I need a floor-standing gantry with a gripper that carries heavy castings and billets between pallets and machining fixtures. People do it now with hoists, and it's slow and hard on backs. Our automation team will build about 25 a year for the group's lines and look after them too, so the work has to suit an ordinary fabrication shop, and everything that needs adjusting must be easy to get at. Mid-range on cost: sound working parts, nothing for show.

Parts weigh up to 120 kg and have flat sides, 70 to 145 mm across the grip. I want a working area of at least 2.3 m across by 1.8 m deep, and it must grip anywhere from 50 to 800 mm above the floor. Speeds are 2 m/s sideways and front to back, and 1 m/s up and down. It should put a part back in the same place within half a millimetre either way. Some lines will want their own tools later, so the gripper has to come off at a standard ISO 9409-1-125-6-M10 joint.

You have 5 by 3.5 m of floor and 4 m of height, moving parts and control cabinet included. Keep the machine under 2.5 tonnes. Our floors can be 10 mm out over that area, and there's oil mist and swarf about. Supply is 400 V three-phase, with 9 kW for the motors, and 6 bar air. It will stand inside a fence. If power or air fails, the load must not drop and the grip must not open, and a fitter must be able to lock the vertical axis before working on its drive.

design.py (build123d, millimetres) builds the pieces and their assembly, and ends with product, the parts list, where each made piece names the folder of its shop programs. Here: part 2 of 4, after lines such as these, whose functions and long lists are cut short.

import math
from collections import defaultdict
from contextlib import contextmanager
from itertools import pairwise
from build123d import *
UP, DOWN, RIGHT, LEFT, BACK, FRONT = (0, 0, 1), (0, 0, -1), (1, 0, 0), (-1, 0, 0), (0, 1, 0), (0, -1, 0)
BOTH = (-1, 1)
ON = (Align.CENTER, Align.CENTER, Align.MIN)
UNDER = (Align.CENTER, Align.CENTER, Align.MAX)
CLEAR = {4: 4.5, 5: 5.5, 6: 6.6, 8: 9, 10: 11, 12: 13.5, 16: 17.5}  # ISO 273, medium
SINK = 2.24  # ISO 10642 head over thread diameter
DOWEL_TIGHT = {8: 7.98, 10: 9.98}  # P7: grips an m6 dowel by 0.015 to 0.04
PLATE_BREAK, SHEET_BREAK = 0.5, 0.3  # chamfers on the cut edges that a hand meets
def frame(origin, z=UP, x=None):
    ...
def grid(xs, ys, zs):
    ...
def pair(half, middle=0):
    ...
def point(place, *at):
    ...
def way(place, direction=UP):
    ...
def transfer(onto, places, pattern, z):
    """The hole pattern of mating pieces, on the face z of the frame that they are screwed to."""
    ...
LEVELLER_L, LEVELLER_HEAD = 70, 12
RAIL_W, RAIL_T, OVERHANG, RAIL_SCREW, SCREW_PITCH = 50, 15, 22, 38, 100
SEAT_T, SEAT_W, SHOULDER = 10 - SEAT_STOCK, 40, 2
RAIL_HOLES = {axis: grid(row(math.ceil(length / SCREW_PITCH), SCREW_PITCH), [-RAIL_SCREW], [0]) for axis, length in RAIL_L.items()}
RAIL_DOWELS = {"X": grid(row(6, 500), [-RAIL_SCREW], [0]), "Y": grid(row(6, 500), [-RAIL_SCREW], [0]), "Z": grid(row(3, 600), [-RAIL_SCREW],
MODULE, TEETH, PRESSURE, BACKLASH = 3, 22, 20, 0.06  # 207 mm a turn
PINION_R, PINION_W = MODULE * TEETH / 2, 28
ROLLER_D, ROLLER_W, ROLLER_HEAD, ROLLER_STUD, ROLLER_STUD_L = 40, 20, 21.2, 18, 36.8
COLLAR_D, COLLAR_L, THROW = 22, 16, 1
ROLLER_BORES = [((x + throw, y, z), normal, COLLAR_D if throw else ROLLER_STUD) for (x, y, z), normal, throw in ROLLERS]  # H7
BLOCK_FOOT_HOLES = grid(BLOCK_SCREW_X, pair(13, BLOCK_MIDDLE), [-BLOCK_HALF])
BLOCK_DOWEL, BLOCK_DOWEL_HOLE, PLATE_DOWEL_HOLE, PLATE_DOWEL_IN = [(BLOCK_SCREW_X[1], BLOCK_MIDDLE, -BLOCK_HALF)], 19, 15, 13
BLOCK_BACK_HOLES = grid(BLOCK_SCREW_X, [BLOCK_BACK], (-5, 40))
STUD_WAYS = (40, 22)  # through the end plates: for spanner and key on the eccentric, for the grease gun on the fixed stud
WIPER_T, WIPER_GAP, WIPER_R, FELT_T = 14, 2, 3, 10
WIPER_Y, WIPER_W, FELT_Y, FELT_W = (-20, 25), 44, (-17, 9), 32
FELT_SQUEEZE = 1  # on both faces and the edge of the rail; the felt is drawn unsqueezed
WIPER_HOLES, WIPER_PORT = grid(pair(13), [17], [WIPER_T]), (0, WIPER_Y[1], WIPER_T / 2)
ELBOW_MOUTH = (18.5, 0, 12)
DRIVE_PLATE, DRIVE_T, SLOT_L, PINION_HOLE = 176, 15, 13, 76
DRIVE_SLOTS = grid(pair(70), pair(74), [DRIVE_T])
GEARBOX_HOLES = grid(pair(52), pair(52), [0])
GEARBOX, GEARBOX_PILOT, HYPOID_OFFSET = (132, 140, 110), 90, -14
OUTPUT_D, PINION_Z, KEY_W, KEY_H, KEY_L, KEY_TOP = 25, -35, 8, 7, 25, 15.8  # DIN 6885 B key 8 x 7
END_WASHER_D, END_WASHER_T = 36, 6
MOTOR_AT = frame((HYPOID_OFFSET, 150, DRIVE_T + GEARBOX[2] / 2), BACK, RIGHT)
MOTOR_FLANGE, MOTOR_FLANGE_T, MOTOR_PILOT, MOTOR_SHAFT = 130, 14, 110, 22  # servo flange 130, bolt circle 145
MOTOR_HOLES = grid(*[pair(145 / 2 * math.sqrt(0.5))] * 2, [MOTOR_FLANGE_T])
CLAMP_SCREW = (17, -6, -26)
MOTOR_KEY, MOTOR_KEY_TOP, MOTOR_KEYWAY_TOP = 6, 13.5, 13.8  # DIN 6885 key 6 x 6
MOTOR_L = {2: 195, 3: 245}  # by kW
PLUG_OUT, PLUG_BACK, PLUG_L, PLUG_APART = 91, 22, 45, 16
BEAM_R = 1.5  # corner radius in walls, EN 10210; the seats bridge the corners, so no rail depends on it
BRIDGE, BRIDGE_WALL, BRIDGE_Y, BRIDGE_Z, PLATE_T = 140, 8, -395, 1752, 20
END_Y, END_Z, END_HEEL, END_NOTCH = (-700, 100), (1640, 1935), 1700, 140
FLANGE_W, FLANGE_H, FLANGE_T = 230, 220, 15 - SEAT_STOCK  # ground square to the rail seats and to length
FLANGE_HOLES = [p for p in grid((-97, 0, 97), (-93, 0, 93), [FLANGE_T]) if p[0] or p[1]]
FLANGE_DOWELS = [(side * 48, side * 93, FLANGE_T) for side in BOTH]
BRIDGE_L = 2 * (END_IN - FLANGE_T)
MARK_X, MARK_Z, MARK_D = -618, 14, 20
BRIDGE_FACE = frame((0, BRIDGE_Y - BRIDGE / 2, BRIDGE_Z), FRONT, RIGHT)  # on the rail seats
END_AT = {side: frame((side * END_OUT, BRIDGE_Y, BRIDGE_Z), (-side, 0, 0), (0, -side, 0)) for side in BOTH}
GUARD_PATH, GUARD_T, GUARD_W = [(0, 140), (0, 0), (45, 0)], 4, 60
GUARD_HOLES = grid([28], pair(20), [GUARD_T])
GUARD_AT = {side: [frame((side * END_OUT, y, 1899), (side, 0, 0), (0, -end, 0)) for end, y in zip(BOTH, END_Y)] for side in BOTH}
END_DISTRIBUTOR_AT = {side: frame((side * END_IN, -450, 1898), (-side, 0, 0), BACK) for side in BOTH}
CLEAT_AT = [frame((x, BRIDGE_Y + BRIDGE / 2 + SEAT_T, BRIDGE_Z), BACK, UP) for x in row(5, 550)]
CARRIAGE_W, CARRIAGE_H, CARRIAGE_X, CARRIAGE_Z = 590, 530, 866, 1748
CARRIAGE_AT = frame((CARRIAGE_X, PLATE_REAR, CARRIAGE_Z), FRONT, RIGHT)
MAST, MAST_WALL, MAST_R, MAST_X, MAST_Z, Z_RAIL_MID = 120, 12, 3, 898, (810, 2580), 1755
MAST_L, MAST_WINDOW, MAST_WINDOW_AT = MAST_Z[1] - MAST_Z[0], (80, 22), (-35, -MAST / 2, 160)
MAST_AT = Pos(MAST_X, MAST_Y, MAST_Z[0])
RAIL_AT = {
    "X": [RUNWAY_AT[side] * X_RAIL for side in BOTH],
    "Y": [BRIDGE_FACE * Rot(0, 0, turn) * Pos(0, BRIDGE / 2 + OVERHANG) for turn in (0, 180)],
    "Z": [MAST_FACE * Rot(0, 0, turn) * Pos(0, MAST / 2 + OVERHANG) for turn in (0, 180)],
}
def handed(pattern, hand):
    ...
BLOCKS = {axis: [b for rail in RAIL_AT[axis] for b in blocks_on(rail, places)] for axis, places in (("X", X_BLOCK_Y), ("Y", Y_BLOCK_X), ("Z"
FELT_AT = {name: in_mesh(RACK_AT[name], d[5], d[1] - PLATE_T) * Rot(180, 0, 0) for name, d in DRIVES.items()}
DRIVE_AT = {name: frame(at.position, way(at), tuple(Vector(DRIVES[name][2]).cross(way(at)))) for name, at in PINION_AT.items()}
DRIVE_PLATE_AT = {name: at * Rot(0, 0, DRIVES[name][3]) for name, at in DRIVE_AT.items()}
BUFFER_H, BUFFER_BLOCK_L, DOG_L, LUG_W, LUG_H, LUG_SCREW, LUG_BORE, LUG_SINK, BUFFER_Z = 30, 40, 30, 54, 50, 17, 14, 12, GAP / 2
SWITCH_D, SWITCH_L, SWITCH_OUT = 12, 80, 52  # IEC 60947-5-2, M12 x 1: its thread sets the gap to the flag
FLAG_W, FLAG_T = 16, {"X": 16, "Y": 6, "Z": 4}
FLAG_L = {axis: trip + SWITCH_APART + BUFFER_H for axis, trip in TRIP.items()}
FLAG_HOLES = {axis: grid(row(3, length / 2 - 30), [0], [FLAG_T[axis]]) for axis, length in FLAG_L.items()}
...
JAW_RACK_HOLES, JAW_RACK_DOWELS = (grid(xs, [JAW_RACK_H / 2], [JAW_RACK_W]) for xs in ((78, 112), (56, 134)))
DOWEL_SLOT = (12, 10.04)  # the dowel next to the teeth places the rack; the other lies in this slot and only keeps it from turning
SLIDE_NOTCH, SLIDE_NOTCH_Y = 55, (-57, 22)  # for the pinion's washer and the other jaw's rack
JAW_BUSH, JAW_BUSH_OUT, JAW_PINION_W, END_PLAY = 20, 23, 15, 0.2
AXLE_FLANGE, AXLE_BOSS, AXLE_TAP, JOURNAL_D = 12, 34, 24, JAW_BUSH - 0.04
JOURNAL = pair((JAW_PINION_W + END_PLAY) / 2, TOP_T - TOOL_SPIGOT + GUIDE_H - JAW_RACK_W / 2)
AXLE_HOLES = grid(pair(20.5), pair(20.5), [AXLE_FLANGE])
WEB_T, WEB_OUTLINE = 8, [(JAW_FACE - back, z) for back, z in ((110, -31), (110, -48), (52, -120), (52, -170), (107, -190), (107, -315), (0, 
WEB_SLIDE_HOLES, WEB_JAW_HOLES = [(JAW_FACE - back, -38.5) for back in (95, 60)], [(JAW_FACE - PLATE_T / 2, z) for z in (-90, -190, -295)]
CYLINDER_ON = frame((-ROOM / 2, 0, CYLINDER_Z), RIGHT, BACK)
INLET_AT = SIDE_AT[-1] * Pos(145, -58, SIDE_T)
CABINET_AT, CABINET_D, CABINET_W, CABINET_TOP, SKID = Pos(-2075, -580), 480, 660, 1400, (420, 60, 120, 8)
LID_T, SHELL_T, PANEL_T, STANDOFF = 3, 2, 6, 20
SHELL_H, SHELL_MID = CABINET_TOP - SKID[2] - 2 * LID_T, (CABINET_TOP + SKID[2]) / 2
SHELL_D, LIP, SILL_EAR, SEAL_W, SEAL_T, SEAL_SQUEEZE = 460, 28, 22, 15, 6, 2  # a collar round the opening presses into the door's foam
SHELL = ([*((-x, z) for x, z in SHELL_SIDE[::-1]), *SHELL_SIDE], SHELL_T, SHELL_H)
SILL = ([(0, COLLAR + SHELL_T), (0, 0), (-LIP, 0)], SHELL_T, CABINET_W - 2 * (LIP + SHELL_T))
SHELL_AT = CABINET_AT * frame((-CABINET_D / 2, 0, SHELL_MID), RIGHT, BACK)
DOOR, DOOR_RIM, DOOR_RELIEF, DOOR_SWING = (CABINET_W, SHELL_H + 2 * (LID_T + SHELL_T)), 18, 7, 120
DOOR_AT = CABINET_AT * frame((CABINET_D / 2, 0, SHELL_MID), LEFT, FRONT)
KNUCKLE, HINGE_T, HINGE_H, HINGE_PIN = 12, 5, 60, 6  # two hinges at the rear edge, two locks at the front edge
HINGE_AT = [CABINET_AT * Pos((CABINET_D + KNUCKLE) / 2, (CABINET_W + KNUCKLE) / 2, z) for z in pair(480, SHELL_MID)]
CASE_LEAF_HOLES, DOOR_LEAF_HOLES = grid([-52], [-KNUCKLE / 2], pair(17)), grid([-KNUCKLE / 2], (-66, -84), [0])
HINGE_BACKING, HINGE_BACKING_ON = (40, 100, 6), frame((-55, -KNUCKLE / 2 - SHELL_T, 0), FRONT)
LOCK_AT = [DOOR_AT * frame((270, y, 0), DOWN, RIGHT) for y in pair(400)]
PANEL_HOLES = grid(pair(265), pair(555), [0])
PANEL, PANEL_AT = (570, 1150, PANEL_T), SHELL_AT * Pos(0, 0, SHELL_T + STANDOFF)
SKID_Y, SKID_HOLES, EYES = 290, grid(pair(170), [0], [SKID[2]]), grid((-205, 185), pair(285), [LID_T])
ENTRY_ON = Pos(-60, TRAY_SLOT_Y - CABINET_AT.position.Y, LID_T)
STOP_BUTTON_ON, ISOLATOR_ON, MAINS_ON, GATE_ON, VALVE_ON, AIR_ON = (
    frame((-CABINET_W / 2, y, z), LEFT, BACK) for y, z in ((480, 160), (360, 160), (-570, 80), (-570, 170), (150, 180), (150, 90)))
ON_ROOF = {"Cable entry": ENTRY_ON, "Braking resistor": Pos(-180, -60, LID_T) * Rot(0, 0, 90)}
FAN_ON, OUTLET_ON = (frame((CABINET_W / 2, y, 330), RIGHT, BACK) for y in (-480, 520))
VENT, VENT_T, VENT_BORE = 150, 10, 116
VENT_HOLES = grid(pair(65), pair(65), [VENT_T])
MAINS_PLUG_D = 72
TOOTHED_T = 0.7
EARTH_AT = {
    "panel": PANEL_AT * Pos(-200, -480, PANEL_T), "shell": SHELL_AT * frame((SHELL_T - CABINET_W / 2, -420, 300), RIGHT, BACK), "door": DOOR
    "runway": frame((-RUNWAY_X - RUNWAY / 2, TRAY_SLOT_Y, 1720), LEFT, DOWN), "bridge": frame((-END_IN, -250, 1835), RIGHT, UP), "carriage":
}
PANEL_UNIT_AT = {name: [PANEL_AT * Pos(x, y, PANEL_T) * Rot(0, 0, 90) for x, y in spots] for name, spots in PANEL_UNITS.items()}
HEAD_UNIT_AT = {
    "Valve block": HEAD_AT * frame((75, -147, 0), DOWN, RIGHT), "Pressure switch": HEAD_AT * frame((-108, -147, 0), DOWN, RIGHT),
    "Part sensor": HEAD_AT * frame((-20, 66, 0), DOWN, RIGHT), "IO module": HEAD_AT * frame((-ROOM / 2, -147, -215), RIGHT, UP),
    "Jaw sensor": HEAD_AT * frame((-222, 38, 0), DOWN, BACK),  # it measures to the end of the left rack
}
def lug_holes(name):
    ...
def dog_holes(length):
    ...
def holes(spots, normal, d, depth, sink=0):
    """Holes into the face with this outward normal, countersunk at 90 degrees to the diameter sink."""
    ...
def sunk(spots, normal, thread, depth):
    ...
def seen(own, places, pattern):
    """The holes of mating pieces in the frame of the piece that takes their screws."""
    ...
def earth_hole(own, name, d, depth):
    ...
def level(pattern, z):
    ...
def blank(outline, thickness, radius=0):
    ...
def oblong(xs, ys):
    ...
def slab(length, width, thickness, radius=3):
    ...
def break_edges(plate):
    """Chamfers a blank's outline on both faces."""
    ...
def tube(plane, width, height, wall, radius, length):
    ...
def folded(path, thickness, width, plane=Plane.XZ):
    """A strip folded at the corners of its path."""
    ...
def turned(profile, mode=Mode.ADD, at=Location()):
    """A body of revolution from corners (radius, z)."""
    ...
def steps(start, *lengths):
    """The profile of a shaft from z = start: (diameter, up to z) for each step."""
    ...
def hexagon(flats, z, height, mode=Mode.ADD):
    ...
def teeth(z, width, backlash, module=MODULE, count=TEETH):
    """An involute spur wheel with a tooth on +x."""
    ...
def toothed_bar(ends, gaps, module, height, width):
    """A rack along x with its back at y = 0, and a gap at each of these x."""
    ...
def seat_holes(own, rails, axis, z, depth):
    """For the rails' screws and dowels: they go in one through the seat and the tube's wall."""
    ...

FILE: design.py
def make_wiper_housing():
    with BuildPart() as housing:
        blank(oblong(pair(WIPER_W / 2), WIPER_Y), WIPER_T)
        with BuildSketch():
            with Locations((0, sum(FELT_Y) / 2)):
                RectangleRounded(FELT_W, FELT_Y[1] - FELT_Y[0], WIPER_R)
        extrude(amount=FELT_T, mode=Mode.SUBTRACT)
        with BuildSketch():
            with Locations((0, WIPER_GAP)):
                RectangleRounded(RAIL_T + 2 * WIPER_GAP, RAIL_W, WIPER_R, align=(Align.CENTER, Align.MAX))
        extrude(amount=WIPER_T, mode=Mode.SUBTRACT)
        holes(WIPER_HOLES, UP, CLEAR[5], WIPER_T)
        holes([WIPER_PORT], BACK, 5, WIPER_Y[1] - FELT_Y[1])  # the lubricant comes in on the felt's back
    return housing.part


def make_wiper_felt():
    with BuildPart() as felt:
        with BuildSketch():
            with Locations((0, sum(FELT_Y) / 2)):
                RectangleRounded(FELT_W, FELT_Y[1] - FELT_Y[0], WIPER_R)
            with Locations((0, -FELT_SQUEEZE)):
                Rectangle(RAIL_T - 2 * FELT_SQUEEZE, RAIL_W, align=(Align.CENTER, Align.MAX), mode=Mode.SUBTRACT)
        extrude(amount=FELT_T)
    return felt.part


def make_drive_plate():
    with BuildPart() as plate:
        with BuildSketch():
            RectangleRounded(DRIVE_PLATE, DRIVE_PLATE, 5)
            Circle(GEARBOX_PILOT / 2, mode=Mode.SUBTRACT)
            with Locations(*level(DRIVE_SLOTS, 0)):
                SlotOverall(SLOT_L, CLEAR[8], rotation=90, mode=Mode.SUBTRACT)
        extrude(amount=DRIVE_T)
        holes([(0, 0, DRIVE_T)], UP, GEARBOX_PILOT, DRIVE_T, GEARBOX_PILOT + 1)
        sunk(GEARBOX_HOLES, DOWN, 8, DRIVE_T)
    return plate.part


def make_pinion():
    with BuildPart() as pinion:
        teeth(0, PINION_W, BACKLASH)
        for z, normal in ((PINION_W, UP), (0, DOWN)):
            holes([(0, 0, z)], normal, OUTPUT_D, PINION_W, OUTPUT_D + 1.6)
        Box(KEY_TOP, KEY_W, PINION_W, align=(Align.MIN, Align.CENTER, Align.MIN), mode=Mode.SUBTRACT)
    return pinion.part


def make_end_washer():
    with BuildPart() as washer:
        Cylinder(END_WASHER_D / 2, END_WASHER_T, align=ON)
        sunk([(0, 0, END_WASHER_T)], UP, 8, END_WASHER_T)
    return washer.part


def make_mesh_adjuster():
    with BuildPart() as block:
        Box(*ADJUSTER, align=ON)
        holes(ADJUSTER_HOLES, UP, CLEAR[6], DRIVE_T)
        holes([(0, -ADJUSTER[1] / 2, DRIVE_T / 2)], FRONT, 6, ADJUSTER[1])
    return block.part


def dog(length, buffer):
    with BuildPart() as block:
        Box(length, LUG_W, LUG_H, align=(Align.MAX, Align.CENTER, Align.MIN))
        holes(dog_holes(length), UP, CLEAR[8], LUG_H)
        holes(dog_holes(length), UP, LUG_BORE, LUG_SINK)
        if buffer:
            holes([(0, 0, BUFFER_Z)], RIGHT, 8, 30)
    return block.part


def make_securing_block():
    with BuildPart() as block:
        Box(SECURING_L, LUG_W, LUG_H, align=(Align.MAX, Align.CENTER, Align.MIN))
        holes(SECURING_HOLES, UP, CLEAR[8], LUG_H)
        holes(SECURING_HOLES, UP, LUG_BORE, LUG_SINK)
        holes([SECURING_SPOT], UP, SECURING_BORE, LUG_H)
    return block.part


def make_buffer_block():
    return dog(BUFFER_BLOCK_L, True)


def make_stop_dog():
    return dog(DOG_L, False)


def flag(axis):
    with BuildPart() as bar:
        Box(FLAG_L[axis], FLAG_W, FLAG_T[axis], align=ON)
        sunk(FLAG_HOLES[axis], UP, 5, FLAG_T[axis])
    return bar.part


def make_switch_flag():
    return flag("Y")


def make_runway_flag():
    return flag("X")


def make_mast_flag():
    return flag("Z")


# ---------------------------------------------------------------- bridge


def x_blocks(side):
    return [(hand, at) for hand, at in BLOCKS["X"] if at.position.X * side > 0]


def end_plate(side):
    own, drive = END_AT[side], "X left" if side < 0 else "X right"
    near, far = pair(END_NOTCH / 2, Y_TRAY_AT.position.Y)
    floor = Y_TRAY_AT.position.Z - 1
    (front, rear), (low, high), heel = END_Y, END_Z, BRIDGE_Y + FLANGE_W / 2
    notch = [(far, high), (far, floor), (near, floor), (near, high)]  # for chain and cables
    corners = [(front, low), (heel, low), (heel, END_HEEL), (rear, END_HEEL), (rear, high), *notch, (front, high)]
    with BuildPart() as plate:
        blank([(-side * (y - BRIDGE_Y), z - BRIDGE_Z) for y, z in corners], PLATE_T, 6)
        break_edges(plate)
        for hand, at in x_blocks(side):
            sunk(transfer(own, [at], handed(BLOCK_BACK_HOLES, hand), PLATE_T), UP, 8, PLATE_T)
            for (spot, *_), d in zip(ROLLER_BORES, STUD_WAYS):
                holes(transfer(own, [at], handed([spot], hand), PLATE_T), UP, d, PLATE_T)
        for places, pattern, d in (
            ([own], FLANGE_HOLES, 12), ([own], FLANGE_DOWELS, DOWEL_TIGHT[10]), ([DRIVE_PLATE_AT[drive]], DRIVE_SLOTS, 8), ([DRIVE_AT[drive]], [(0, 0, 0)], PINION_HOLE),
            ([FELT_AT[drive]], [(0, 0, 0)], 8), (GUARD_AT[side], GUARD_HOLES, 6), ([END_DISTRIBUTOR_AT[side]], lug_holes("Grease distributor"), 5),
        ):
            holes(transfer(own, places, pattern, PLATE_T), UP, d, PLATE_T)
        if side < 0:
            holes(transfer(own, SWITCH_AT["X"], [(0, 0, 0)], PLATE_T), UP, SWITCH_D, PLATE_T)
            earth_hole(own, "bridge", 6, PLATE_T)
            holes(transfer(own, [ARM_AT], ARM_HOLES, PLATE_T), UP, CLEAR[8], PLATE_T)
    return plate.part


def make_left_end_plate():
    return end_plate(-1)


def make_right_end_plate():
    return end_plate(1)


def make_rail_guard():
    with BuildPart() as guard:
        folded(GUARD_PATH, GUARD_T, GUARD_W)
        holes(GUARD_HOLES, UP, CLEAR[6], GUARD_T)
    return guard.part


def bridge_face_holes(z, depth):
    seat_holes(BRIDGE_FACE, RAIL_AT["Y"], "Y", z, depth)
    holes(transfer(BRIDGE_FACE, BUFFER_BLOCK_AT["Y"], dog_holes(BUFFER_BLOCK_L), z), UP, 8, depth)
    holes(transfer(BRIDGE_FACE, FLAG_AT["Y"], FLAG_HOLES["Y"], z), UP, 5, depth)
    holes([(MARK_X, MARK_Z, z)], UP, MARK_D, depth)  # reference mark


def make_bridge_beam():
    with BuildPart() as beam:
        tube(Plane((-BRIDGE_L / 2, 0, -SEAT_T - BRIDGE / 2), x_dir=BACK, z_dir=RIGHT), BRIDGE, BRIDGE, BRIDGE_WALL, BEAM_R * BRIDGE_WALL, BRIDGE_L)
        bridge_face_holes(-SEAT_T, BRIDGE_WALL)
        holes(seen(BRIDGE_FACE, Y_BRACKET_AT, level(Y_BRACKET_HOLES, 0)), BACK, 6, BRIDGE_WALL)
        holes(seen(BRIDGE_FACE, CLEAT_AT, level(lug_holes("Cable cleat"), 0)), DOWN, 5, BRIDGE_WALL)
    return beam.part


def make_bridge_seat():
    with BuildPart() as plate:
        Box(BRIDGE_L, BRIDGE, SEAT_T, align=UNDER)
        bridge_face_holes(0, SEAT_T)
    return plate.part


def make_bridge_flange():
    with BuildPart() as flange:
        slab(FLANGE_W, FLANGE_H, FLANGE_T, 5)
        holes(FLANGE_HOLES, UP, CLEAR[12], FLANGE_T)
        holes(FLANGE_DOWELS, UP, 10, FLANGE_T, 11)
    return flange.part


# ---------------------------------------------------------------- carriage


def block_dowels(axis):
    return [spot for hand, at in BLOCKS[axis] for spot in seen(CARRIAGE_AT, [at], handed(BLOCK_DOWEL, hand))]


def make_carriage_plate():
    own, middle = CARRIAGE_AT, [(0, 0, 0)]
    with BuildPart() as plate:
        slab(CARRIAGE_W, CARRIAGE_H, PLATE_T, 4)
        break_edges(plate)
        for axis, z, normal in (("Y", PLATE_T, UP), ("Z", 0, DOWN)):
            sunk([spot for hand, at in BLOCKS[axis] for spot in transfer(own, [at], handed(BLOCK_FOOT_HOLES, hand), z)], normal, 8, PLATE_T)
            holes(block_dowels(axis), -Vector(normal), DOWEL_TIGHT[10], PLATE_DOWEL_HOLE)
        sunk(transfer(own, [SHELF_AT], SHELF_HOLES, PLATE_T), UP, 6, PLATE_T)
        for places, pattern, d in (
            ([DRIVE_AT["Y"], DRIVE_AT["Z"]], middle, PINION_HOLE), ([DRIVE_PLATE_AT["Y"], DRIVE_PLATE_AT["Z"]], DRIVE_SLOTS, 8), ([FELT_AT["Y"], FELT_AT["Z"]], middle, 8),
            (DOG_AT["Y"], dog_holes(DOG_L), 8), (BUFFER_BLOCK_AT["Z"], dog_holes(BUFFER_BLOCK_L), 8), (SWITCH_AT["Y"] + SWITCH_AT["Z"], middle, SWITCH_D),
            ([ADJUSTER_AT], ADJUSTER_HOLES, 6), ([JUNCTION_AT], JUNCTION_HOLES, 6), (DISTRIBUTOR_AT, lug_holes("Grease distributor"), 5),
            ([SECURING_AT], SECURING_HOLES, 8), ([SECURING_AT], [SECURING_SPOT], 16), ([HOIST_EYE_AT["carriage"]], middle, 12),
            ([Y_TOW_AT], Y_TOW_HOLES, 8), ([POST_AT], POST_HOLES, 8), ([EARTH_AT["carriage"]], middle, 6),
        ):
            holes(transfer(own, places, pattern, PLATE_T), UP, d, PLATE_T)
        holes([BUMPER_SPOT], FRONT, 8, 30)
    return plate.part


def make_lubricator_shelf():
    with BuildPart() as shelf:
        blank(oblong((0, SHELF[0]), (0, SHELF[1])), SHELF[2], 3)
        holes([LUBRICATOR_SPOT], UP, 12, SHELF[2])
        holes(SHELF_HOLES, FRONT, 6, 20)
    return shelf.part


def make_junction_plate():
    with BuildPart() as plate:
        blank(JUNCTION_OUTLINE, JUNCTION_T, 4)
        holes(JUNCTION_HOLES, UP, CLEAR[6], JUNCTION_T)
        holes(transfer(Location(), [JUNCTION_BOX], lug_holes("Junction box"), JUNCTION_T), UP, 5, JUNCTION_T)
    return plate.part


def make_axis_sign():
    with BuildPart() as sign:
        slab(*SIGN)
    return sign.part


# ---------------------------------------------------------------- trays and chain brackets


def tray_section(width, length):
    half, top = width / 2, TRAY_H - TRAY_T
    return [(-half - TRAY_LIP, top), (-half, top), (-half, 0), (half, 0), (half, top), (half + TRAY_LIP, top)], TRAY_T, length


def start_holes(z):
    return level(handed(END_LINK_HOLES, -1), z)


def tray(axis, number, width, length, brackets, screws, slotted=False):
    own = TRAYS[axis][number][1]
    with BuildPart() as trough:
        folded(*tray_section(width, length))
        left, *_, right = trough.edges().filter_by(Axis.Y).group_by(Axis.X)
        chamfer([*left, *right], SHEET_BREAK)
        holes([spot for spot in transfer(own, brackets, screws, TRAY_T) if abs(spot[1]) < length / 2], UP, CLEAR[5], TRAY_T)
        if slotted:
            with BuildSketch():  # the cables rise through here
                with Locations((0, TRAY_SLOT_Y - own.position.Y)):
                    RectangleRounded(*TRAY_SLOT)
            extrude(amount=TRAY_T, mode=Mode.SUBTRACT)
        else:
            holes(transfer(own, [CHAINS[axis][0]], start_holes(0), TRAY_T), UP, CLEAR[6], TRAY_T)
    return trough.part


def make_x_front_tray():
    return tray("X", 0, X_TRAY_W, X_TRAY_L, X_BRACKET_AT, X_TRAY_SCREWS, slotted=True)


def make_x_rear_tray():
    return tray("X", 1, X_TRAY_W, X_TRAY_L, X_BRACKET_AT, X_TRAY_SCREWS)


def make_y_tray():
    return tray("Y", 0, Y_TRAY_W, Y_TRAY_L, Y_BRACKET_AT, Y_TRAY_SCREWS)


def make_x_tray_bracket():
    with BuildPart() as bracket:
        folded(*X_BRACKET)
        holes(X_BRACKET_HOLES, RIGHT, CLEAR[8], X_BRACKET[1])
        holes(X_TRAY_SCREWS, UP, 5, X_BRACKET[1])
    return bracket.part


def make_x_tray_web():
    with BuildPart() as web:
        blank(X_WEB, X_BRACKET[1], 3)
    return web.part


def make_y_tray_bracket():
    with BuildPart() as bracket:
        folded(*Y_BRACKET)
        holes(Y_BRACKET_HOLES, UP, CLEAR[6], Y_BRACKET[1])
        holes(Y_TRAY_SCREWS, UP, 5, Y_BRACKET[1])
    return bracket.part


def make_tow_arm():
    with BuildPart() as arm:
        blank(ARM_OUTLINE, PLATE_T, 3)
        holes(ARM_HOLES, RIGHT, 8, 26)
        holes(seen(ARM_AT, [X_TOW_AT], level([*X_TOW_HOLES, TIE_ROD], 0)), BACK, 8, 22)
    return arm.part


def make_x_tow_bracket():
    with BuildPart() as bracket:
        folded(*X_TOW)
        holes([*X_TOW_HOLES, TIE_ROD], UP, CLEAR[8], X_TOW[1])
        holes(seen(X_TOW_AT, [CHAIN_END_AT["X"]], level(END_LINK_HOLES, -LINK_FLOOR)), UP, 6, 2 * TOW_T)
    return bracket.part


def make_y_tow_bracket():
    with BuildPart() as bracket:
        folded(*Y_TOW)
        holes(Y_TOW_HOLES, RIGHT, CLEAR[8], Y_TOW[1])
        holes(seen(Y_TOW_AT, [CHAIN_END_AT["Y"]], level(END_LINK_HOLES, -LINK_FLOOR)), UP, 6, 2 * TOW_T)
    return bracket.part


def make_z_tow_bracket():
    with BuildPart() as bracket:
        folded(*Z_TOW)
        holes(Z_TOW_HOLES, UP, CLEAR[6], Z_TOW[1])
        holes(seen(Z_TOW_AT, [CHAIN_END_AT["Z"]], level(END_LINK_HOLES, -LINK_FLOOR)), RIGHT, 6, Z_TOW[1])
    return bracket.part


def make_chain_post():
    with BuildPart() as post:
        folded(*POST)
        holes(POST_HOLES, RIGHT, CLEAR[8], POST[1])
        holes(seen(POST_AT, [CHAINS["Z"][0]], start_holes(-LINK_FLOOR)), LEFT, 6, POST[1])
        holes(seen(POST_AT, [BACKING_AT], level(BACKING_HOLES, 0)), RIGHT, 6, POST[1])
    return post.part


def make_chain_backing():
    with BuildPart() as plate:
        slab(*BACKING)
        break_edges(plate)
        holes(BACKING_HOLES, UP, CLEAR[6], BACKING[2])
    return plate.part


# ---------------------------------------------------------------- mast and adapter


def make_mast():
    with BuildPart() as mast:
        tube(Plane.XY, MAST, MAST, MAST_WALL, MAST_R, MAST_L)
        with Locations(*[MAST_AT.inverse() * at for at in RAIL_AT["Z"]]):
            Box(2 * MAST_L, RAIL_W, SHOULDER, align=(Align.CENTER, Align.MAX, Align.MIN), mode=Mode.SUBTRACT)
        with BuildSketch(Plane(MAST_WINDOW_AT, x_dir=UP, z_dir=BACK)):  # the head's cables are tied off through here
            SlotOverall(*MAST_WINDOW)
        extrude(amount=MAST_WALL, mode=Mode.SUBTRACT)
        holes(seen(MAST_AT, RAIL_AT["Z"], RAIL_HOLES["Z"]), BACK, 8, MAST_WALL - SHOULDER)
        holes(seen(MAST_AT, RAIL_AT["Z"][:1], RAIL_DOWELS["Z"]), BACK, DOWEL_TIGHT[8], MAST_WALL - SHOULDER)
        holes(seen(MAST_AT, DOG_AT["Z"], level(dog_holes(DOG_L), 0)), BACK, 8, MAST_WALL)
        holes(seen(MAST_AT, FLAG_AT["Z"], level(FLAG_HOLES["Z"], 0)), BACK, 5, MAST_WALL)
        x, _, z = seen(MAST_AT, [SECURING_AT], [SECURING_SPOT])[0]
        holes([(x, MAST / 2, z - run) for run in SECURED_AT_Z], BACK, CLEAR[16], MAST_WALL)
        holes(seen(MAST_AT, [MAST_CAP_AT], level(MAST_CAP_HOLES, 0)), UP, 5, 20)
        holes(seen(MAST_AT, [ELBOW_AT], [(0, 0, 0)]), FRONT, CONDUIT_THREAD, MAST_WALL)
        for cheek in CHEEK_AT:
            holes(seen(MAST_AT, [cheek], level(CHEEK_HOLES, 0)), way(cheek), 10, MAST_WALL)
    return mast.part

def make_mast_cap():
    with BuildPart() as cap:
        blank(MAST_CAP_OUTLINE, MAST_CAP_T, 3)
        holes(MAST_CAP_HOLES, UP, CLEAR[5], MAST_CAP_T)
        with BuildSketch():
            RectangleRounded(*MAST_SLOT)
        extrude(amount=MAST_CAP_T, mode=Mode.SUBTRACT)
        holes(transfer(MAST_CAP_AT, [Z_TOW_AT], Z_TOW_HOLES, MAST_CAP_T), UP, 6, MAST_CAP_T)
    return cap.part


def make_adapter_cheek():
    with BuildPart() as cheek:
        blank(oblong(pair(MAST / 2 + 10), (0, CHEEK_H)), CHEEK_T, 3)
        sunk(CHEEK_HOLES, UP, 10, CHEEK_T)
        holes([HOIST_EYE_SPOT], UP, 12, CHEEK_T)
        holes(CHEEK_FOOT_HOLES, FRONT, 10, 27)
    return cheek.part


def make_adapter_foot():
    with BuildPart() as foot:
        slab(*FOOT, 8)
        holes([(0, 0, 0)], DOWN, TOOL_PILOT, FOOT[2], TOOL_PILOT + 1)
        holes(level(TOOL_HOLES, FOOT[2]), UP, 10, FOOT[2])
        holes(TOOL_DOWEL, DOWN, DOWEL_TIGHT[10], FOOT[2])
        sunk(transfer(FOOT_AT, CHEEK_AT, CHEEK_FOOT_HOLES, 0), DOWN, 10, FOOT[2])
    return foot.part


def make_tool_flange():
    rim, spigot, top = TOOL_D / 2, TOOL_SPIGOT_D / 2, TOOL_T + TOOL_SPIGOT
    with BuildPart() as flange:
        turned([(0, -TOOL_SPIGOT), (spigot - 1, -TOOL_SPIGOT), (spigot, 1 - TOOL_SPIGOT), (spigot, 0), (rim - 1, 0), (rim, 1),
                (rim, TOOL_T - 1), (rim - 1, TOOL_T), (spigot, TOOL_T), (spigot, top - 1), (spigot - 1, top), (0, top)])
        holes(level(TOOL_HOLES + TOOL_DOWEL, TOOL_T), UP, CLEAR[10], TOOL_T)
        holes(level(AXLE_HOLES, -TOOL_SPIGOT), DOWN, 8, AXLE_TAP)
    return flange.part


# ---------------------------------------------------------------- head


def make_top_plate():
    with BuildPart() as plate:
        blank(oblong(pair(TOP_L / 2, TOP_X), pair(TOP_W / 2)), TOP_T, 6)
        break_edges(plate)
        holes([(TOP_X, 0, TOP_T)], UP, TOOL_PILOT, TOP_T, TOOL_PILOT + 1)
        for places, pattern, d in (([FOOT_AT], TOOL_HOLES, CLEAR[10]), ([FOOT_AT], TOOL_DOWEL, 10), (GUIDE_AT, GUIDE_HOLES, 5)):
            holes(transfer(HEAD_AT, places, pattern, TOP_T), UP, d, TOP_T)
        for name in ("Valve block", "Pressure switch", "Part sensor", "Jaw sensor"):
            holes(transfer(HEAD_AT, [HEAD_UNIT_AT[name]], lug_holes(name), TOP_T), UP, 5, TOP_T)
        sunk(transfer(HEAD_AT, SIDE_AT.values(), SIDE_TOP_HOLES, TOP_T), UP, 6, TOP_T)
    return plate.part


def side_plate(side):
    with BuildPart() as plate:
        blank(oblong(pair(SIDE_W / 2), (-SIDE_H, 0)), SIDE_T)
        break_edges(plate)
        holes(SIDE_TOP_HOLES, BACK, 6, 18)
        holes(TIE_HOLES, UP, CLEAR[6], SIDE_T)
        holes([(x, y + CYLINDER_Z, SIDE_T) for x, y, _ in CYLINDER_HOLES], UP, 11.5, SIDE_T)  # wide, to line the cylinder up with its jaw
        if side < 0:
            holes(transfer(SIDE_AT[side], [INLET_AT], [(0, 0, 0)], SIDE_T), UP, CONDUIT_THREAD, SIDE_T)
            holes(transfer(SIDE_AT[side], [HEAD_UNIT_AT["IO module"]], lug_holes("IO module"), SIDE_T), UP, 5, SIDE_T)
    return plate.part


def make_left_side_plate():
    return side_plate(-1)


def make_right_side_plate():
    return side_plate(1)


def make_tie_bar():
    with BuildPart() as bar:
        Box(ROOM, TIE, TIE)
        for end in BOTH:
            holes([(end * ROOM / 2, 0, 0)], (end, 0, 0), 6, 18)
        holes(grid(TIE_TAPS, [-TIE / 2], [0]), FRONT, 5, TIE)
    return bar.part


def cover(name):
    left, right, screws_at = COVERS[name]
    with BuildPart() as sheet:
        blank(oblong((left, right), (-COVER_H, -0.5)), COVER_T, 2)
        break_edges(sheet)
        holes(grid(screws_at, TIE_Z, [COVER_T]), UP, CLEAR[5], COVER_T)
    return sheet.part


def make_front_strip():
    return cover("Front strip")


def make_front_cover():
    return cover("Front cover")


def make_rear_cover():
    return cover("Rear cover")


def runner_places():
    return [frame((GUIDE_X, y, 0), DOWN, RIGHT) for y in pair(GUIDE_Y)]


def make_pinion_axle():
    rim, journal, (shoulder, end) = TOOL_SPIGOT_D / 2, JOURNAL_D / 2, JOURNAL
    with BuildPart() as axle:
        turned([(0, 0), (rim - 1, 0), (rim, 1), (rim, AXLE_FLANGE), (AXLE_BOSS / 2, AXLE_FLANGE), (AXLE_BOSS / 2, shoulder), (journal, shoulder), (journal, end - 1), (journal - 1, end), (0, end)])
        sunk(AXLE_HOLES, UP, 8, AXLE_FLANGE)
        holes([(0, 0, end)], UP, 8, AXLE_TAP)
    return axle.part


def make_jaw_pinion():
    with BuildPart() as pinion:
        teeth(0, JAW_PINION_W, JAW_BACKLASH, JAW_MODULE, JAW_TEETH)
        for z, normal in ((JAW_PINION_W, UP), (0, DOWN)):
            holes([(0, 0, z)], normal, JAW_BUSH_OUT, JAW_PINION_W, JAW_BUSH_OUT + 1.6)
    return pinion.part


def make_jaw_rack():
    pin, slot = level(JAW_RACK_DOWELS, 0)
    with BuildPart() as bar:
        toothed_bar(JAW_RACK_ENDS, JAW_GAPS, JAW_MODULE, JAW_RACK_H, JAW_RACK_W)
        sunk(JAW_RACK_HOLES, UP, 8, JAW_RACK_W)
        holes([pin], DOWN, 10, JAW_RACK_W, 11)
        with BuildSketch():
            with Locations(slot):
                SlotOverall(*DOWEL_SLOT)
        extrude(amount=JAW_RACK_W, mode=Mode.SUBTRACT)
        chamfer(bar.edges(Select.LAST).group_by(Axis.Z)[0], PLATE_BREAK)
    return bar.part


def make_jaw_slide():
    x, y, (near, far) = SLIDE_L / 2, JAW_W / 2, SLIDE_NOTCH_Y
    with BuildPart() as slide:
        blank([(-x, -y), (x, -y), (x, near), (x - SLIDE_NOTCH, near), (x - SLIDE_NOTCH, far), (x, far), (x, y), (-x, y)], SLIDE_T, 2)
        holes(transfer(SLIDE_ON, runner_places(), RUNNER_HOLES, SLIDE_T), UP, CLEAR[5], SLIDE_T)
        sunk(transfer(SLIDE_ON, [JAW_ON], JAW_TOP_HOLES, SLIDE_T), UP, 8, SLIDE_T)
        for pattern, d in ((JAW_RACK_HOLES, 8), (JAW_RACK_DOWELS, DOWEL_TIGHT[10])):
            holes(transfer(SLIDE_ON, [JAW_RACK_ON], pattern, SLIDE_T), UP, d, SLIDE_T)
        for side in BOTH:
            holes(seen(SLIDE_ON, [Location()], [(x, side * JAW_W / 2, z) for x, z in WEB_SLIDE_HOLES]), (0, side, 0), 6, 18)
    return slide.part


def make_jaw():
    edge = [(JAW_W / 2 - JAW_CLIP[0], -JAW_H), (JAW_W / 2, JAW_CLIP[1] - JAW_H), (JAW_W / 2, 0)]
    with BuildPart() as jaw:
        blank([*edge, *((-x, y) for x, y in edge[::-1])], PLATE_T)
        holes(transfer(Location(), GRIP_PAD_ON, GRIP_PAD_HOLES, PLATE_T), UP, 6, PLATE_T)
        holes(JAW_TOP_HOLES, BACK, 8, 21)
        sunk(transfer(JAW_ON, [CYLINDER_ON], [(0, 0, 0)], PLATE_T), UP, 12, PLATE_T)
        for side in BOTH:
            holes(seen(JAW_ON, [Location()], [(x, side * JAW_W / 2, z) for x, z in WEB_JAW_HOLES]), (side, 0, 0), 6, 18)
    return jaw.part


def make_jaw_web():
    with BuildPart() as web:
        blank(WEB_OUTLINE, WEB_T, 4)
        holes(level(WEB_SLIDE_HOLES + WEB_JAW_HOLES, WEB_T), UP, CLEAR[6], WEB_T)
    return web.part


def make_grip_pad():
    width, _, top = GRIP_PAD
    with BuildPart() as pad:
        Box(*GRIP_PAD, align=ON)
        holes(GRIP_PAD_HOLES, UP, CLEAR[6], top, SINK * 6 + 2 * SERRATION)
        with BuildSketch(Plane.YZ):
            with Locations(*[(y, top) for y in SERRATIONS]):
                RegularPolygon(SERRATION, 4)
        extrude(amount=width, both=True, mode=Mode.SUBTRACT)
    return pad.part


# ---------------------------------------------------------------- cabinet


def make_cabinet_shell():
    with BuildPart() as shell:
        folded(*SHELL)
        holes(level(PANEL_HOLES, SHELL_T), UP, CLEAR[6], SHELL_T)
        holes(seen(SHELL_AT, HINGE_AT, CASE_LEAF_HOLES), RIGHT, CLEAR[6], SHELL_T)
        holes(seen(Location(), [AIR_ON], level(lug_holes("Air service unit"), 0)), LEFT, CLEAR[5], SHELL_T)
        holes([on.position for on in (STOP_BUTTON_ON, ISOLATOR_ON, GATE_ON, VALVE_ON)], LEFT, 22.5, SHELL_T)  # IEC 60947-5-1, size 22
        holes([MAINS_ON.position], LEFT, CONDUIT_THREAD + 0.5, SHELL_T)
        holes([FAN_ON.position, OUTLET_ON.position], RIGHT, VENT_BORE, SHELL_T)
        holes(seen(Location(), [FAN_ON, OUTLET_ON], level(VENT_HOLES, 0)), RIGHT, CLEAR[5], SHELL_T)
        earth_hole(SHELL_AT, "shell", CLEAR[6], SHELL_T)
    return shell.part


def make_cabinet_sill():
    with BuildPart() as sill:
        folded(*SILL)
        with Locations((-LIP, 0)):  # its ears lap behind the shell's lips
            Box(SILL_EAR, SILL[2] + 2 * SILL_EAR, SHELL_T, align=(Align.MIN, Align.CENTER, Align.MAX))
    return sill.part


def make_hinge_backing():
    with BuildPart() as plate:
        slab(*HINGE_BACKING)
        holes(transfer(HINGE_BACKING_ON, [Location()], CASE_LEAF_HOLES, 0), DOWN, 6, HINGE_BACKING[2])
    return plate.part


def make_cabinet_door():
    with BuildPart() as door:
        for plane, (across, along) in ((Plane.XZ, DOOR), (Plane.YZ, DOOR[::-1])):
            folded([(-across / 2, DOOR_RIM), (-across / 2, 0), (across / 2, 0), (across / 2, DOOR_RIM)], SHELL_T, along - 2 * DOOR_RELIEF, plane)
        chamfer([edge for edge in door.edges().group_by(Axis.Z)[-1] if edge.length > DOOR_RIM], SHEET_BREAK)
        holes(seen(DOOR_AT, HINGE_AT, DOOR_LEAF_HOLES), DOWN, CLEAR[6], SHELL_T)
        holes(seen(DOOR_AT, LOCK_AT, [(0, 0, 0)]), DOWN, 22.5, SHELL_T)
        earth_hole(DOOR_AT, "door", CLEAR[6], SHELL_T)
    return door.part


def cabinet_lid():
    blank(oblong((-CABINET_D / 2, SHELL_D - CABINET_D / 2), pair(CABINET_W / 2)), LID_T, (BEND_R + 1) * SHELL_T)


def make_cabinet_roof():
    with BuildPart() as roof:
        cabinet_lid()
        holes(EYES, UP, CLEAR[8], LID_T)
        for name, on in ON_ROOF.items():
            holes(transfer(Location(), [on], lug_holes(name), LID_T), UP, CLEAR[5], LID_T)
        with BuildSketch(Plane(ENTRY_ON)):
            RectangleRounded(140, 30, 4)
        extrude(amount=-LID_T, mode=Mode.SUBTRACT)
    return roof.part


def make_cabinet_floor():
    with BuildPart() as floor:
        cabinet_lid()
        holes(transfer(Location(), [Pos(0, y) for y in pair(SKID_Y)], SKID_HOLES, LID_T), UP, CLEAR[8], LID_T)
    return floor.part


def make_cabinet_skid():
    length, width, height, wall = SKID
    with BuildPart() as skid:
        tube(Plane((-length / 2, 0, height / 2), x_dir=BACK, z_dir=RIGHT), width, height, wall, 2 * wall, length)
        holes(SKID_HOLES, UP, 8, wall)
        holes(grid(pair(length / 2 - 18), [0], [0]), DOWN, CLEAR[10], wall)  # M10 floor anchors
    return skid.part


def make_mounting_panel():
    with BuildPart() as panel:
        slab(*PANEL)
        holes(PANEL_HOLES, DOWN, CLEAR[6], PANEL_T)
        earth_hole(PANEL_AT, "panel", 6, PANEL_T)
        holes([spot for name, places in PANEL_UNIT_AT.items() for spot in transfer(PANEL_AT, places, lug_holes(name), PANEL_T)], UP, 5, PANEL_T)
    return panel.part


# ---------------------------------------------------------------- bought: fasteners

CAP_HEAD = {5: (8.5, 4), 6: (10, 5), 8: (13, 6), 10: (16, 8), 12: (18, 10)}
BUTTON_HEAD = {4: (7.6, 2.2, 2.5), 5: (9.5, 2.75, 3), 6: (10.5, 3.3, 4), 10: (17.5, 5.5, 6)}
BOLT_HEAD = {6: 4, 16: 10, 20: 12.5}
HEXAGON = {5: (8, 4.7), 6: (10, 5.2), 8: (13, 6.8), 12: (17, 4), 16: (24, 14.8), 18: (27, 9), 20: (30, 18), 22: (30, 6), 24: (36, 12), 32: (41, 7)}  # across flats, nut height


def make_cap_screw(d, length):
    head, key = CAP_HEAD[d]
    with BuildPart() as screw:
        turned(steps(-length, (d, 0), (head, d)))
        hexagon(key, 0.45 * d, d, Mode.SUBTRACT)
    return screw.part


def make_countersunk_screw(d, length):
    with BuildPart() as screw:
        turned([(0, -length), (d / 2, -length), (d / 2, -0.62 * d), (SINK * d / 2, 0), (0, 0)])
        hexagon(0.625 * d, -0.44 * d, d, Mode.SUBTRACT)
    return screw.part


def make_button_screw(d, length):
    head, height, key = BUTTON_HEAD[d]
    with BuildPart() as screw:
        turned([(0, -length), (d / 2, -length), (d / 2, 0), (head / 2, 0), (0.46 * head, 0.4 * height), (0.24 * head, height), (0, height)])
        hexagon(key, 0.4 * height, height, Mode.SUBTRACT)
    return screw.part


def make_hexagon_bolt(d, length):
    with BuildPart() as bolt:
        Cylinder(d / 2, length, align=UNDER)
        hexagon(HEXAGON[d][0], 0, BOLT_HEAD[d])
    return bolt.part


def make_nut(d):
    with BuildPart() as nut:
        hexagon(HEXAGON[d][0], 0, HEXAGON[d][1])
        Hole(d / 2)
    return nut.part


def ring(bore, outside, z, height):
    with BuildPart() as body:
        turned(oblong((bore / 2, outside / 2), (z, z + height)))
    return body.part


def make_washer(d):
    bore, outside, thickness = {8: (8.4, 16, 1.6), 16: (17, 30, 3)}[d]
    return ring(bore, outside, 0, thickness)


def make_stud(d, length):
    with BuildPart() as stud:
        Cylinder(d / 2, length, align=UNDER)
    return stud.part


def make_dowel(d, length):
    with BuildPart() as pin:
        Cylinder(d / 2, length, align=ON)
        chamfer(pin.edges().filter_by(GeomType.CIRCLE), 1)
    return pin.part


def make_levelling_screw():
    with BuildPart() as screw:
        Cylinder(12, LEVELLER_L, align=UNDER)
        hexagon(36, 0, LEVELLER_HEAD)
        Hole(CLEAR[16] / 2)
    return screw.part


def make_standoff():
    with BuildPart() as post:
        hexagon(10, 0, STANDOFF)
        Hole(3)
    return post.part


def make_eye_bolt():
    with BuildPart() as bolt:
        turned(steps(-13, (8, 0), (20, 6)))
        with Locations(frame((0, 0, 21), RIGHT)):
            Torus(14, 4)
    return bolt.part


def make_hoist_eye():
    with BuildPart() as eye:  # its ring is drawn laid over, the way it is pulled
        turned(steps(-18, (12, 0), (36, 28)))
        with Locations((26, 0, 14)):
            Torus(26, 6)
    return eye.part


def buffer(d, stud):
    with BuildPart() as body:
        turned(steps(-stud, (8, 0), (d, BUFFER_H)))
        chamfer(body.edges().sort_by(Axis.Z)[-1], 2)
    return body.part


def make_large_buffer():
    return buffer(40, 23)


def make_small_buffer():
    return buffer(30, 20)


def key_body(length, mode=Mode.ADD):
    with BuildSketch(Plane((OUTPUT_D / 2 - 4, 0, PINION_Z - PINION_W / 2), x_dir=UP, z_dir=RIGHT), mode=Mode.PRIVATE) as section:
        Rectangle(length, KEY_W)
    extrude(section.sketch, KEY_H, mode=mode)


def make_key():
    with BuildPart() as key:
        key_body(KEY_L)
    return key.part


# ---------------------------------------------------------------- bought: rollers, gearboxes and motors


def roller_stud(throw):
    with BuildPart() as stud:  # stud, side plates and two rows of rolling elements
        turned(steps(-ROLLER_STUD_L, (ROLLER_STUD, 0), (27, 2.5), (30, 9.6), (24, 11.6), (30, 18.7), (27, ROLLER_HEAD)))
        for z in (-ROLLER_STUD_L, ROLLER_HEAD - 6):
            hexagon(8, z, 6, Mode.SUBTRACT)
        if throw:
            with Locations((throw, 0)):
                Cylinder(COLLAR_D / 2, COLLAR_L, align=UNDER)
        Hole(2)
    return stud.part


def make_roller_stud():
    return roller_stud(0)


def make_eccentric_stud():
    return roller_stud(THROW)


def make_roller_ring():
    low, high = pair(ROLLER_W / 2, ROLLER_HEAD / 2)
    with BuildPart() as tyre:
        turned([(13.7, low), (ROLLER_D / 2, low), (ROLLER_D / 2, high), (13.7, high), (13.7, 18.75), (15.02, 18.75), (15.02, 2.45), (13.7, 2.45)])
    return tyre.part


def make_eccentric_ring():
    return make_roller_ring()


def make_felt_gear_axle():
    with BuildPart() as axle:
        turned(steps(-14, (8, 0), (11.9, 43.2), (24, 46)))
        hexagon(17, 0, 17.8)
        holes([(0, 0, -14)], DOWN, 3, 45)
    return axle.part


def make_felt_gear():
    with BuildPart() as wheel:
        teeth(18, 25, 0.2)
        Hole(6)
    return wheel.part


GEARBOX_TOP = DRIVE_T + GEARBOX[2]
OUTPUT_BEARINGS, INPUT_BEARINGS = (17, 100), (-94, -72)


def make_gearbox_housing():
    with BuildPart() as housing:
        with BuildSketch(Plane.XY.offset(DRIVE_T)) as section:
            Rectangle(*GEARBOX[:2])
            chamfer(section.vertices(), 7)
        extrude(amount=GEARBOX[2])
        turned(steps(5, (GEARBOX_PILOT - 0.04, GEARBOX_TOP), (106, GEARBOX_TOP + 6)))
        holes(level(GEARBOX_HOLES, GEARBOX_TOP), UP, 13, 6)
        with Locations(MOTOR_AT):
            Box(80, 80, 85, align=UNDER)
            Box(MOTOR_FLANGE, MOTOR_FLANGE, 15, align=UNDER)
        turned(steps(5, (52, 14), (44, 17), (62, 35), (112, 100), (62, 118), (44, GEARBOX_TOP - 4), (90, GEARBOX_TOP + 6)), Mode.SUBTRACT)
        turned(steps(-104, (36, -94), (47, -58), (60, -6), (MOTOR_PILOT, 0)), Mode.SUBTRACT, MOTOR_AT)
        holes([point(MOTOR_AT, CLAMP_SCREW[0], -40, CLAMP_SCREW[2])], UP, 14, 26)  # the key reaches the clamp coupling here
        holes(level(GEARBOX_HOLES, DRIVE_T), DOWN, 8, 20)
        holes(seen(Location(), [MOTOR_AT], level(MOTOR_HOLES, 0)), BACK, 8, 15)
    return housing.part


def make_gearbox_cover():
    with BuildPart() as cover:
        turned(steps(GEARBOX_TOP - 4, (78, GEARBOX_TOP + 6)))
        holes([at.position + (0, 0, GEARBOX_TOP + 6) for at in PolarLocations(27, 6)], UP, 8, 4)
        holes([(0, 0, GEARBOX_TOP + 6)], UP, 24, 3)
    return cover.part


def make_gearbox_cover_seal():
    return ring(78, 90, GEARBOX_TOP - 4, 8)


def make_gearbox_output():
    with BuildPart() as shaft:  # with its crown wheel
        turned(steps(PINION_Z - PINION_W + 0.5, (OUTPUT_D - 0.02, PINION_Z), (34.96, 35.05), (42, 43), (108, 56.5), (34.96, 95), (42, 99.95), (34.96, 118)))
        chamfer(shaft.edges().sort_by(Axis.Z)[0], 1)
        key_body(PINION_W - 0.5, Mode.SUBTRACT)
        holes([(0, 0, PINION_Z - PINION_W + 0.5)], DOWN, 8, 24)
    return shaft.part


def motor_key(z, length, top, mode=Mode.ADD):
    with Locations((0, 0, z)):
        Box(top, MOTOR_KEY, length, align=(Align.MAX, Align.CENTER, Align.MAX), mode=mode)


def make_gearbox_input():
    with BuildPart() as shaft:  # hypoid pinion and keyed clamp coupling
        turned([(0, -120), (10, -120), (13, -98), (13, -94.05), (9.98, -94.05), (9.98, -57.95), (14, -57.95), (14, -54), (25, -54), (25, -12), (0, -12)])
        holes([(0, 0, -12)], UP, MOTOR_SHAFT, 35)
        motor_key(-12, 35, MOTOR_KEYWAY_TOP, Mode.SUBTRACT)
        with Locations((18, 0, -12)):
            Box(18, 2, 36, align=UNDER, mode=Mode.SUBTRACT)
        holes([CLAMP_SCREW], BACK, 9, 25)
        holes([CLAMP_SCREW], FRONT, CLEAR[5], 6)
        holes([CLAMP_SCREW], FRONT, 5, 35)
    return shaft.part


def make_gearbox_output_bearing():
    return ring(35, 62, 0, 18)  # taper roller bearing 32007, C 46 kN: the hanging load puts 4.5 kN on the front one


def make_gearbox_input_bearing():
    return ring(20, 47, 0, 14)


def make_gearbox_seal():
    with BuildPart() as seal:  # DIN 3760, 35 x 52 x 7; the lip is drawn as it springs
        turned([(18.5, 7), (26, 7), (26, 14), (24, 14), (24, 9), (20.5, 9), (20.5, 13.5), (18, 13.5), (16.6, 12), (18.5, 10)])
    return seal.part


def plug_places(kw):
    """The mouths of a motor's power plug and feedback plug."""
    return [Pos(-PLUG_OUT, y, MOTOR_L[kw] - PLUG_BACK - PLUG_L) * Rot(180, 0, 0) for y in pair(PLUG_APART)]


def make_motor_housing(kw):
    length = MOTOR_L[kw]
    with BuildPart() as housing:
        slab(MOTOR_FLANGE, MOTOR_FLANGE, MOTOR_FLANGE_T, 8)
        for size, start, end in ((126, MOTOR_FLANGE_T, length - 76), (122, length - 76, length - 74), (126, length - 74, length - 6), (114, length - 6, length)):
            with BuildSketch(Plane.XY.offset(start)) as section:
                Rectangle(size, size)
                chamfer(section.vertices(), 35)
            extrude(amount=end - start)
        Cylinder(MOTOR_PILOT / 2 - 0.02, 5, align=UNDER)
        for at, d in zip(plug_places(kw), (26, 22)):
            with Locations(at):
                Cylinder(d / 2, PLUG_L, align=UNDER)
            with Locations(at * Pos(10, 0, -PLUG_L)):
                Box(50, d + 2, 28)
        turned(steps(-5, (27, 2), (52, 17), (112, length - 83), (52, length - 68), (30, length - 64), (96, length - 8)), Mode.SUBTRACT)
        holes(MOTOR_HOLES, UP, CLEAR[8], MOTOR_FLANGE_T)
    return housing.part


def make_motor_stator(kw):
    top = MOTOR_L[kw] - 85
    with BuildPart() as stator:  # stack and end windings
        turned([(38, 19), (52, 19), (52, 30), (56, 30), (56, top - 11), (52, top - 11), (52, top), (38, top), (38, top - 11), (33, top - 11), (33, 30), (38, 30)])
    return stator.part


def make_motor_rotor(kw):
    length = MOTOR_L[kw]
    with BuildPart() as rotor:
        turned(steps(-45, (MOTOR_SHAFT, -4), (24.96, 17.05), (32, 30), (65, length - 96), (32, length - 83.05), (24.96, length - 66), (19.9, length - 33), (9.9, length - 14)))
        chamfer(rotor.edges().sort_by(Axis.Z)[0], 1)
        motor_key(-10, 32, MOTOR_KEY_TOP)
    return rotor.part


def make_motor_bearing():
    return ring(25, 52, 0, 15)


def make_motor_brake():
    return ring(20, 96, 0, 32)


def make_motor_encoder():
    return ring(10, 58, 0, 21)


# ---------------------------------------------------------------- bought: chains, head and electrics


def link_half(x, toward, forked):
    """The two cheeks at one pin of a link: outer ones with eyes, or inner ones with studs."""
    outer, reach = LINK_W / 2, LINK_H / 2 + 1
    for side in BOTH:
        with BuildSketch(Plane.XZ.offset(side * (outer - (4.9 if forked else 10))), mode=Mode.PRIVATE) as cheek:
            with Locations((x, 0)):
                Circle(LINK_H / 2)
                with Locations((toward * reach / 2, 0)):
                    Rectangle(reach, LINK_H)
                if forked:
                    Circle(LINK_PIN / 2 + 0.1, mode=Mode.SUBTRACT)
        extrude(cheek.sketch, 4.9, dir=(0, -side, 0))
        if not forked:
            with Locations(frame((x, side * outer, 0), (0, side, 0))):
                Cylinder(LINK_PIN / 2, 6, align=UNDER)


def link_sides(start, end):
    with Locations(*grid([(start + end) / 2], pair(LINK_W / 2 - 5), [0])):
        Box(abs(end - start), 10, LINK_H)


def make_chain_link():
    with BuildPart() as link:
        link_sides(LINK_H / 2 + 1, LINK - LINK_H / 2 - 1)
        with Locations(*grid([LINK / 2], [0], pair(LINK_H / 2 - 3))):
            Box(34, LINK_W, 6)
        link_half(0, 1, True)
        link_half(LINK, -1, False)
    return link.part


def end_link(toward):
    with BuildPart() as link:
        link_sides(toward * (LINK_H / 2 + 1), toward * END_LINK)
        with Locations((toward * (END_LINK - 15), 0, -LINK_FLOOR)):
            Box(30, LINK_W, 6, align=ON)
        link_half(0, toward, toward > 0)
        holes(handed(END_LINK_HOLES, toward), UP, CLEAR[6], 6)
    return link.part


def make_chain_start():
    return end_link(-1)


def make_chain_end():
    return end_link(1)


def guide_section(play):
    half, waist = 10 + play, 7.2 + play
    side = [(half, 0), (half, 7), (waist, 9), (waist, 11.5), (half, 13.5), (half, 17.5 + play)]
    with BuildSketch(Plane.YZ, mode=Mode.PRIVATE) as section:
        Polygon(*side, *[(-y, z) for y, z in side[::-1]], align=None)
    return section.sketch


def make_guide_rail():
    with BuildPart() as bar:
        extrude(guide_section(0), GUIDE_L / 2, both=True)
        holes(level(GUIDE_HOLES, 17.5), UP, 6, 17.5)
        holes(level(GUIDE_HOLES, 17.5), UP, 9.5, 8.5)
    return bar.part


def make_guide_runner():
    with BuildPart() as runner:
        with Locations((0, 0, GUIDE_H)):
            Box(92.2, 44, GUIDE_H - 4.6, align=UNDER)
        extrude(guide_section(0.02), 50, both=True, mode=Mode.SUBTRACT)
        holes(RUNNER_HOLES, UP, 5, 6)
    return runner.part


CYLINDER_PORTS = grid([0], [CYLINDER / 2 + 14], (10.5, CYLINDER_L - 10.5))


def make_cylinder_body():
    with BuildPart() as body:
        slab(CYLINDER, CYLINDER, CYLINDER_L, 6)
        with Locations(*[frame(port, BACK) for port in CYLINDER_PORTS]):  # push-in fittings with pilot check valves
            Cylinder(7, 15, align=UNDER)
        turned(steps(6, (20, 21), (CYLINDER_BORE, 46 + STROKE), (33, CYLINDER_L - 6), (ROD_D + 0.06, CYLINDER_L)), Mode.SUBTRACT)
        holes(CYLINDER_PORTS, BACK, 6, CYLINDER / 2 + 6)
        holes(CYLINDER_HOLES, DOWN, 10, 17)
    return body.part


def make_cylinder_rod():
    with BuildPart() as rod:
        turned(steps(21, (CYLINDER_BORE - 0.06, 46), (ROD_D, CYLINDER_L + ROD_OUT)))
        holes([(0, 0, CYLINDER_L + ROD_OUT)], UP, 12, 20)
    return rod.part


def make_jaw_bush():
    return ring(JAW_BUSH, JAW_BUSH_OUT, 0, JAW_PINION_W)


def make_grease_elbow():
    reach, _, height = ELBOW_MOUTH
    with BuildPart() as elbow:
        turned(steps(-4, (5, 0), (9, height + 5)))
        turned(steps(0, (8, 5), (10.5, reach)), at=frame((0, 0, height), RIGHT))
        holes([(0, 0, -4)], DOWN, 2.5, height + 5)
        holes([ELBOW_MOUTH], RIGHT, 4, reach + 2)
    return elbow.part


def make_lubricator():
    with BuildPart() as pump:
        turned(steps(-12, (12, 0), (30, 6), (70, 50), (66, 138)))
        fillet(pump.edges().sort_by(Axis.Z)[-1], 10)
    return pump.part


def gland(bore):
    with BuildPart() as body:
        turned(steps(-11, (CONDUIT_THREAD, 0), (46, 34)))
        hexagon(48, 0, 10)
        Hole(bore / 2)
    return body.part


def make_conduit_gland():
    return gland(24)


def make_cable_gland():
    return gland(17.2)


def make_panel_socket():
    return panel_switch([(28, 6), (20, 20)])


def make_door_seal():
    width, height = (size - 2 * LIP - SHELL_T for size in (CABINET_W, SHELL_H))
    with BuildPart() as seal:  # drawn unsqueezed
        with BuildSketch():
            Rectangle(width + SEAL_W, height + SEAL_W)
            Rectangle(width - SEAL_W, height - SEAL_W, mode=Mode.SUBTRACT)
        extrude(amount=SEAL_T)
    return seal.part


def make_hinge_case_leaf():
    with BuildPart() as leaf:
        with Locations((0, -KNUCKLE / 2)):
            Box(64, HINGE_T, HINGE_H, align=(Align.MAX, Align.MIN, Align.CENTER))
        Cylinder(KNUCKLE / 2, HINGE_H)
        Box(KNUCKLE + 2, KNUCKLE + 2, HINGE_H / 2 + 0.2, mode=Mode.SUBTRACT)
        Cylinder(HINGE_PIN / 2, HINGE_H)
        holes(CASE_LEAF_HOLES, FRONT, CLEAR[6], HINGE_T)
    return leaf.part


def make_hinge_door_leaf():
    with BuildPart() as leaf:
        with Locations((-KNUCKLE / 2, 0)):
            Box(HINGE_T, 94, HINGE_H / 2, align=(Align.MIN, Align.MAX, Align.CENTER))
        Cylinder(KNUCKLE / 2, HINGE_H / 2)
        with Locations(Rot(0, 0, -DOOR_SWING) * Pos(0, HINGE_T - KNUCKLE / 2)):  # the heel meets the other leaf
            Box(18, HINGE_T + 2, HINGE_H / 2, align=(Align.MAX, Align.MIN, Align.CENTER))
        Cylinder(HINGE_PIN / 2 + 0.04, HINGE_H, mode=Mode.SUBTRACT)
        holes(DOOR_LEAF_HOLES, LEFT, CLEAR[6], HINGE_T)
    return leaf.part


def make_lock_body():
    with BuildPart() as body:
        turned(steps(-16, (22, 0), (28, 6)))
        with Locations((3, 3, 1)):  # a quarter turn of room for the cam's lug
            Box(10, 10, 3, align=ON, mode=Mode.SUBTRACT)
        Hole(6.04)
    return body.part


def make_lock_cam():
    reach = CABINET_D - SHELL_D + SHELL_T
    with BuildPart() as cam:
        turned(steps(-reach - 5, (12, 6)))
        with BuildSketch(Plane((-8, 0, -reach), x_dir=BACK, z_dir=RIGHT)):  # its ramps draw the door onto the seal
            Polygon((-11, -5), (11, -5), (11, -3), (3, 0), (-3, 0), (-11, -3), align=None)
        extrude(amount=53)
        with Locations((3.75, 0, 1.05)):
            Box(7.5, 4, 2.9, align=ON)
        with Locations((0, 0, 6)):
            Box(7, 7, 5, align=UNDER, mode=Mode.SUBTRACT)
    return cam.part


def grommet(length, width, radius, sheet):
    with BuildPart() as liner:
        for z, height, out in ((-2, 2, 1), (0, sheet, 0), (sheet, 2, 4)):
            with BuildSketch(Plane.XY.offset(z)):
                RectangleRounded(length + 2 * out, width + 2 * out, radius + out)
                RectangleRounded(length - 8, width - 8, radius - 4, mode=Mode.SUBTRACT)
            extrude(amount=height)
    return liner.part


def make_tray_grommet():
    return grommet(*TRAY_SLOT, TRAY_T)


def make_mast_grommet():
    return grommet(*MAST_SLOT, MAST_CAP_T)


def make_limit_switch():
    with BuildPart() as switch:
        turned(steps(SWITCH_OUT - SWITCH_L, (SWITCH_D, SWITCH_OUT)))
    return switch.part


def make_mains_plug():
    with BuildPart() as body:  # IEC 60309, 32 A, five poles
        turned([(0, 0), (16, 0), (18, 25), (30, 45), (MAINS_PLUG_D / 2, 100), (MAINS_PLUG_D / 2, 115), (31.7, 115), (31.7, 160), (28.5, 160), (28.5, 115), (0, 115)])
        with Locations((0, 0, 115)), PolarLocations(15.15, 5):
            Cylinder(3, 43, align=ON)
    return body.part


def make_toothed_washer():
    return ring(6.4, 11, 0, TOOTHED_T)
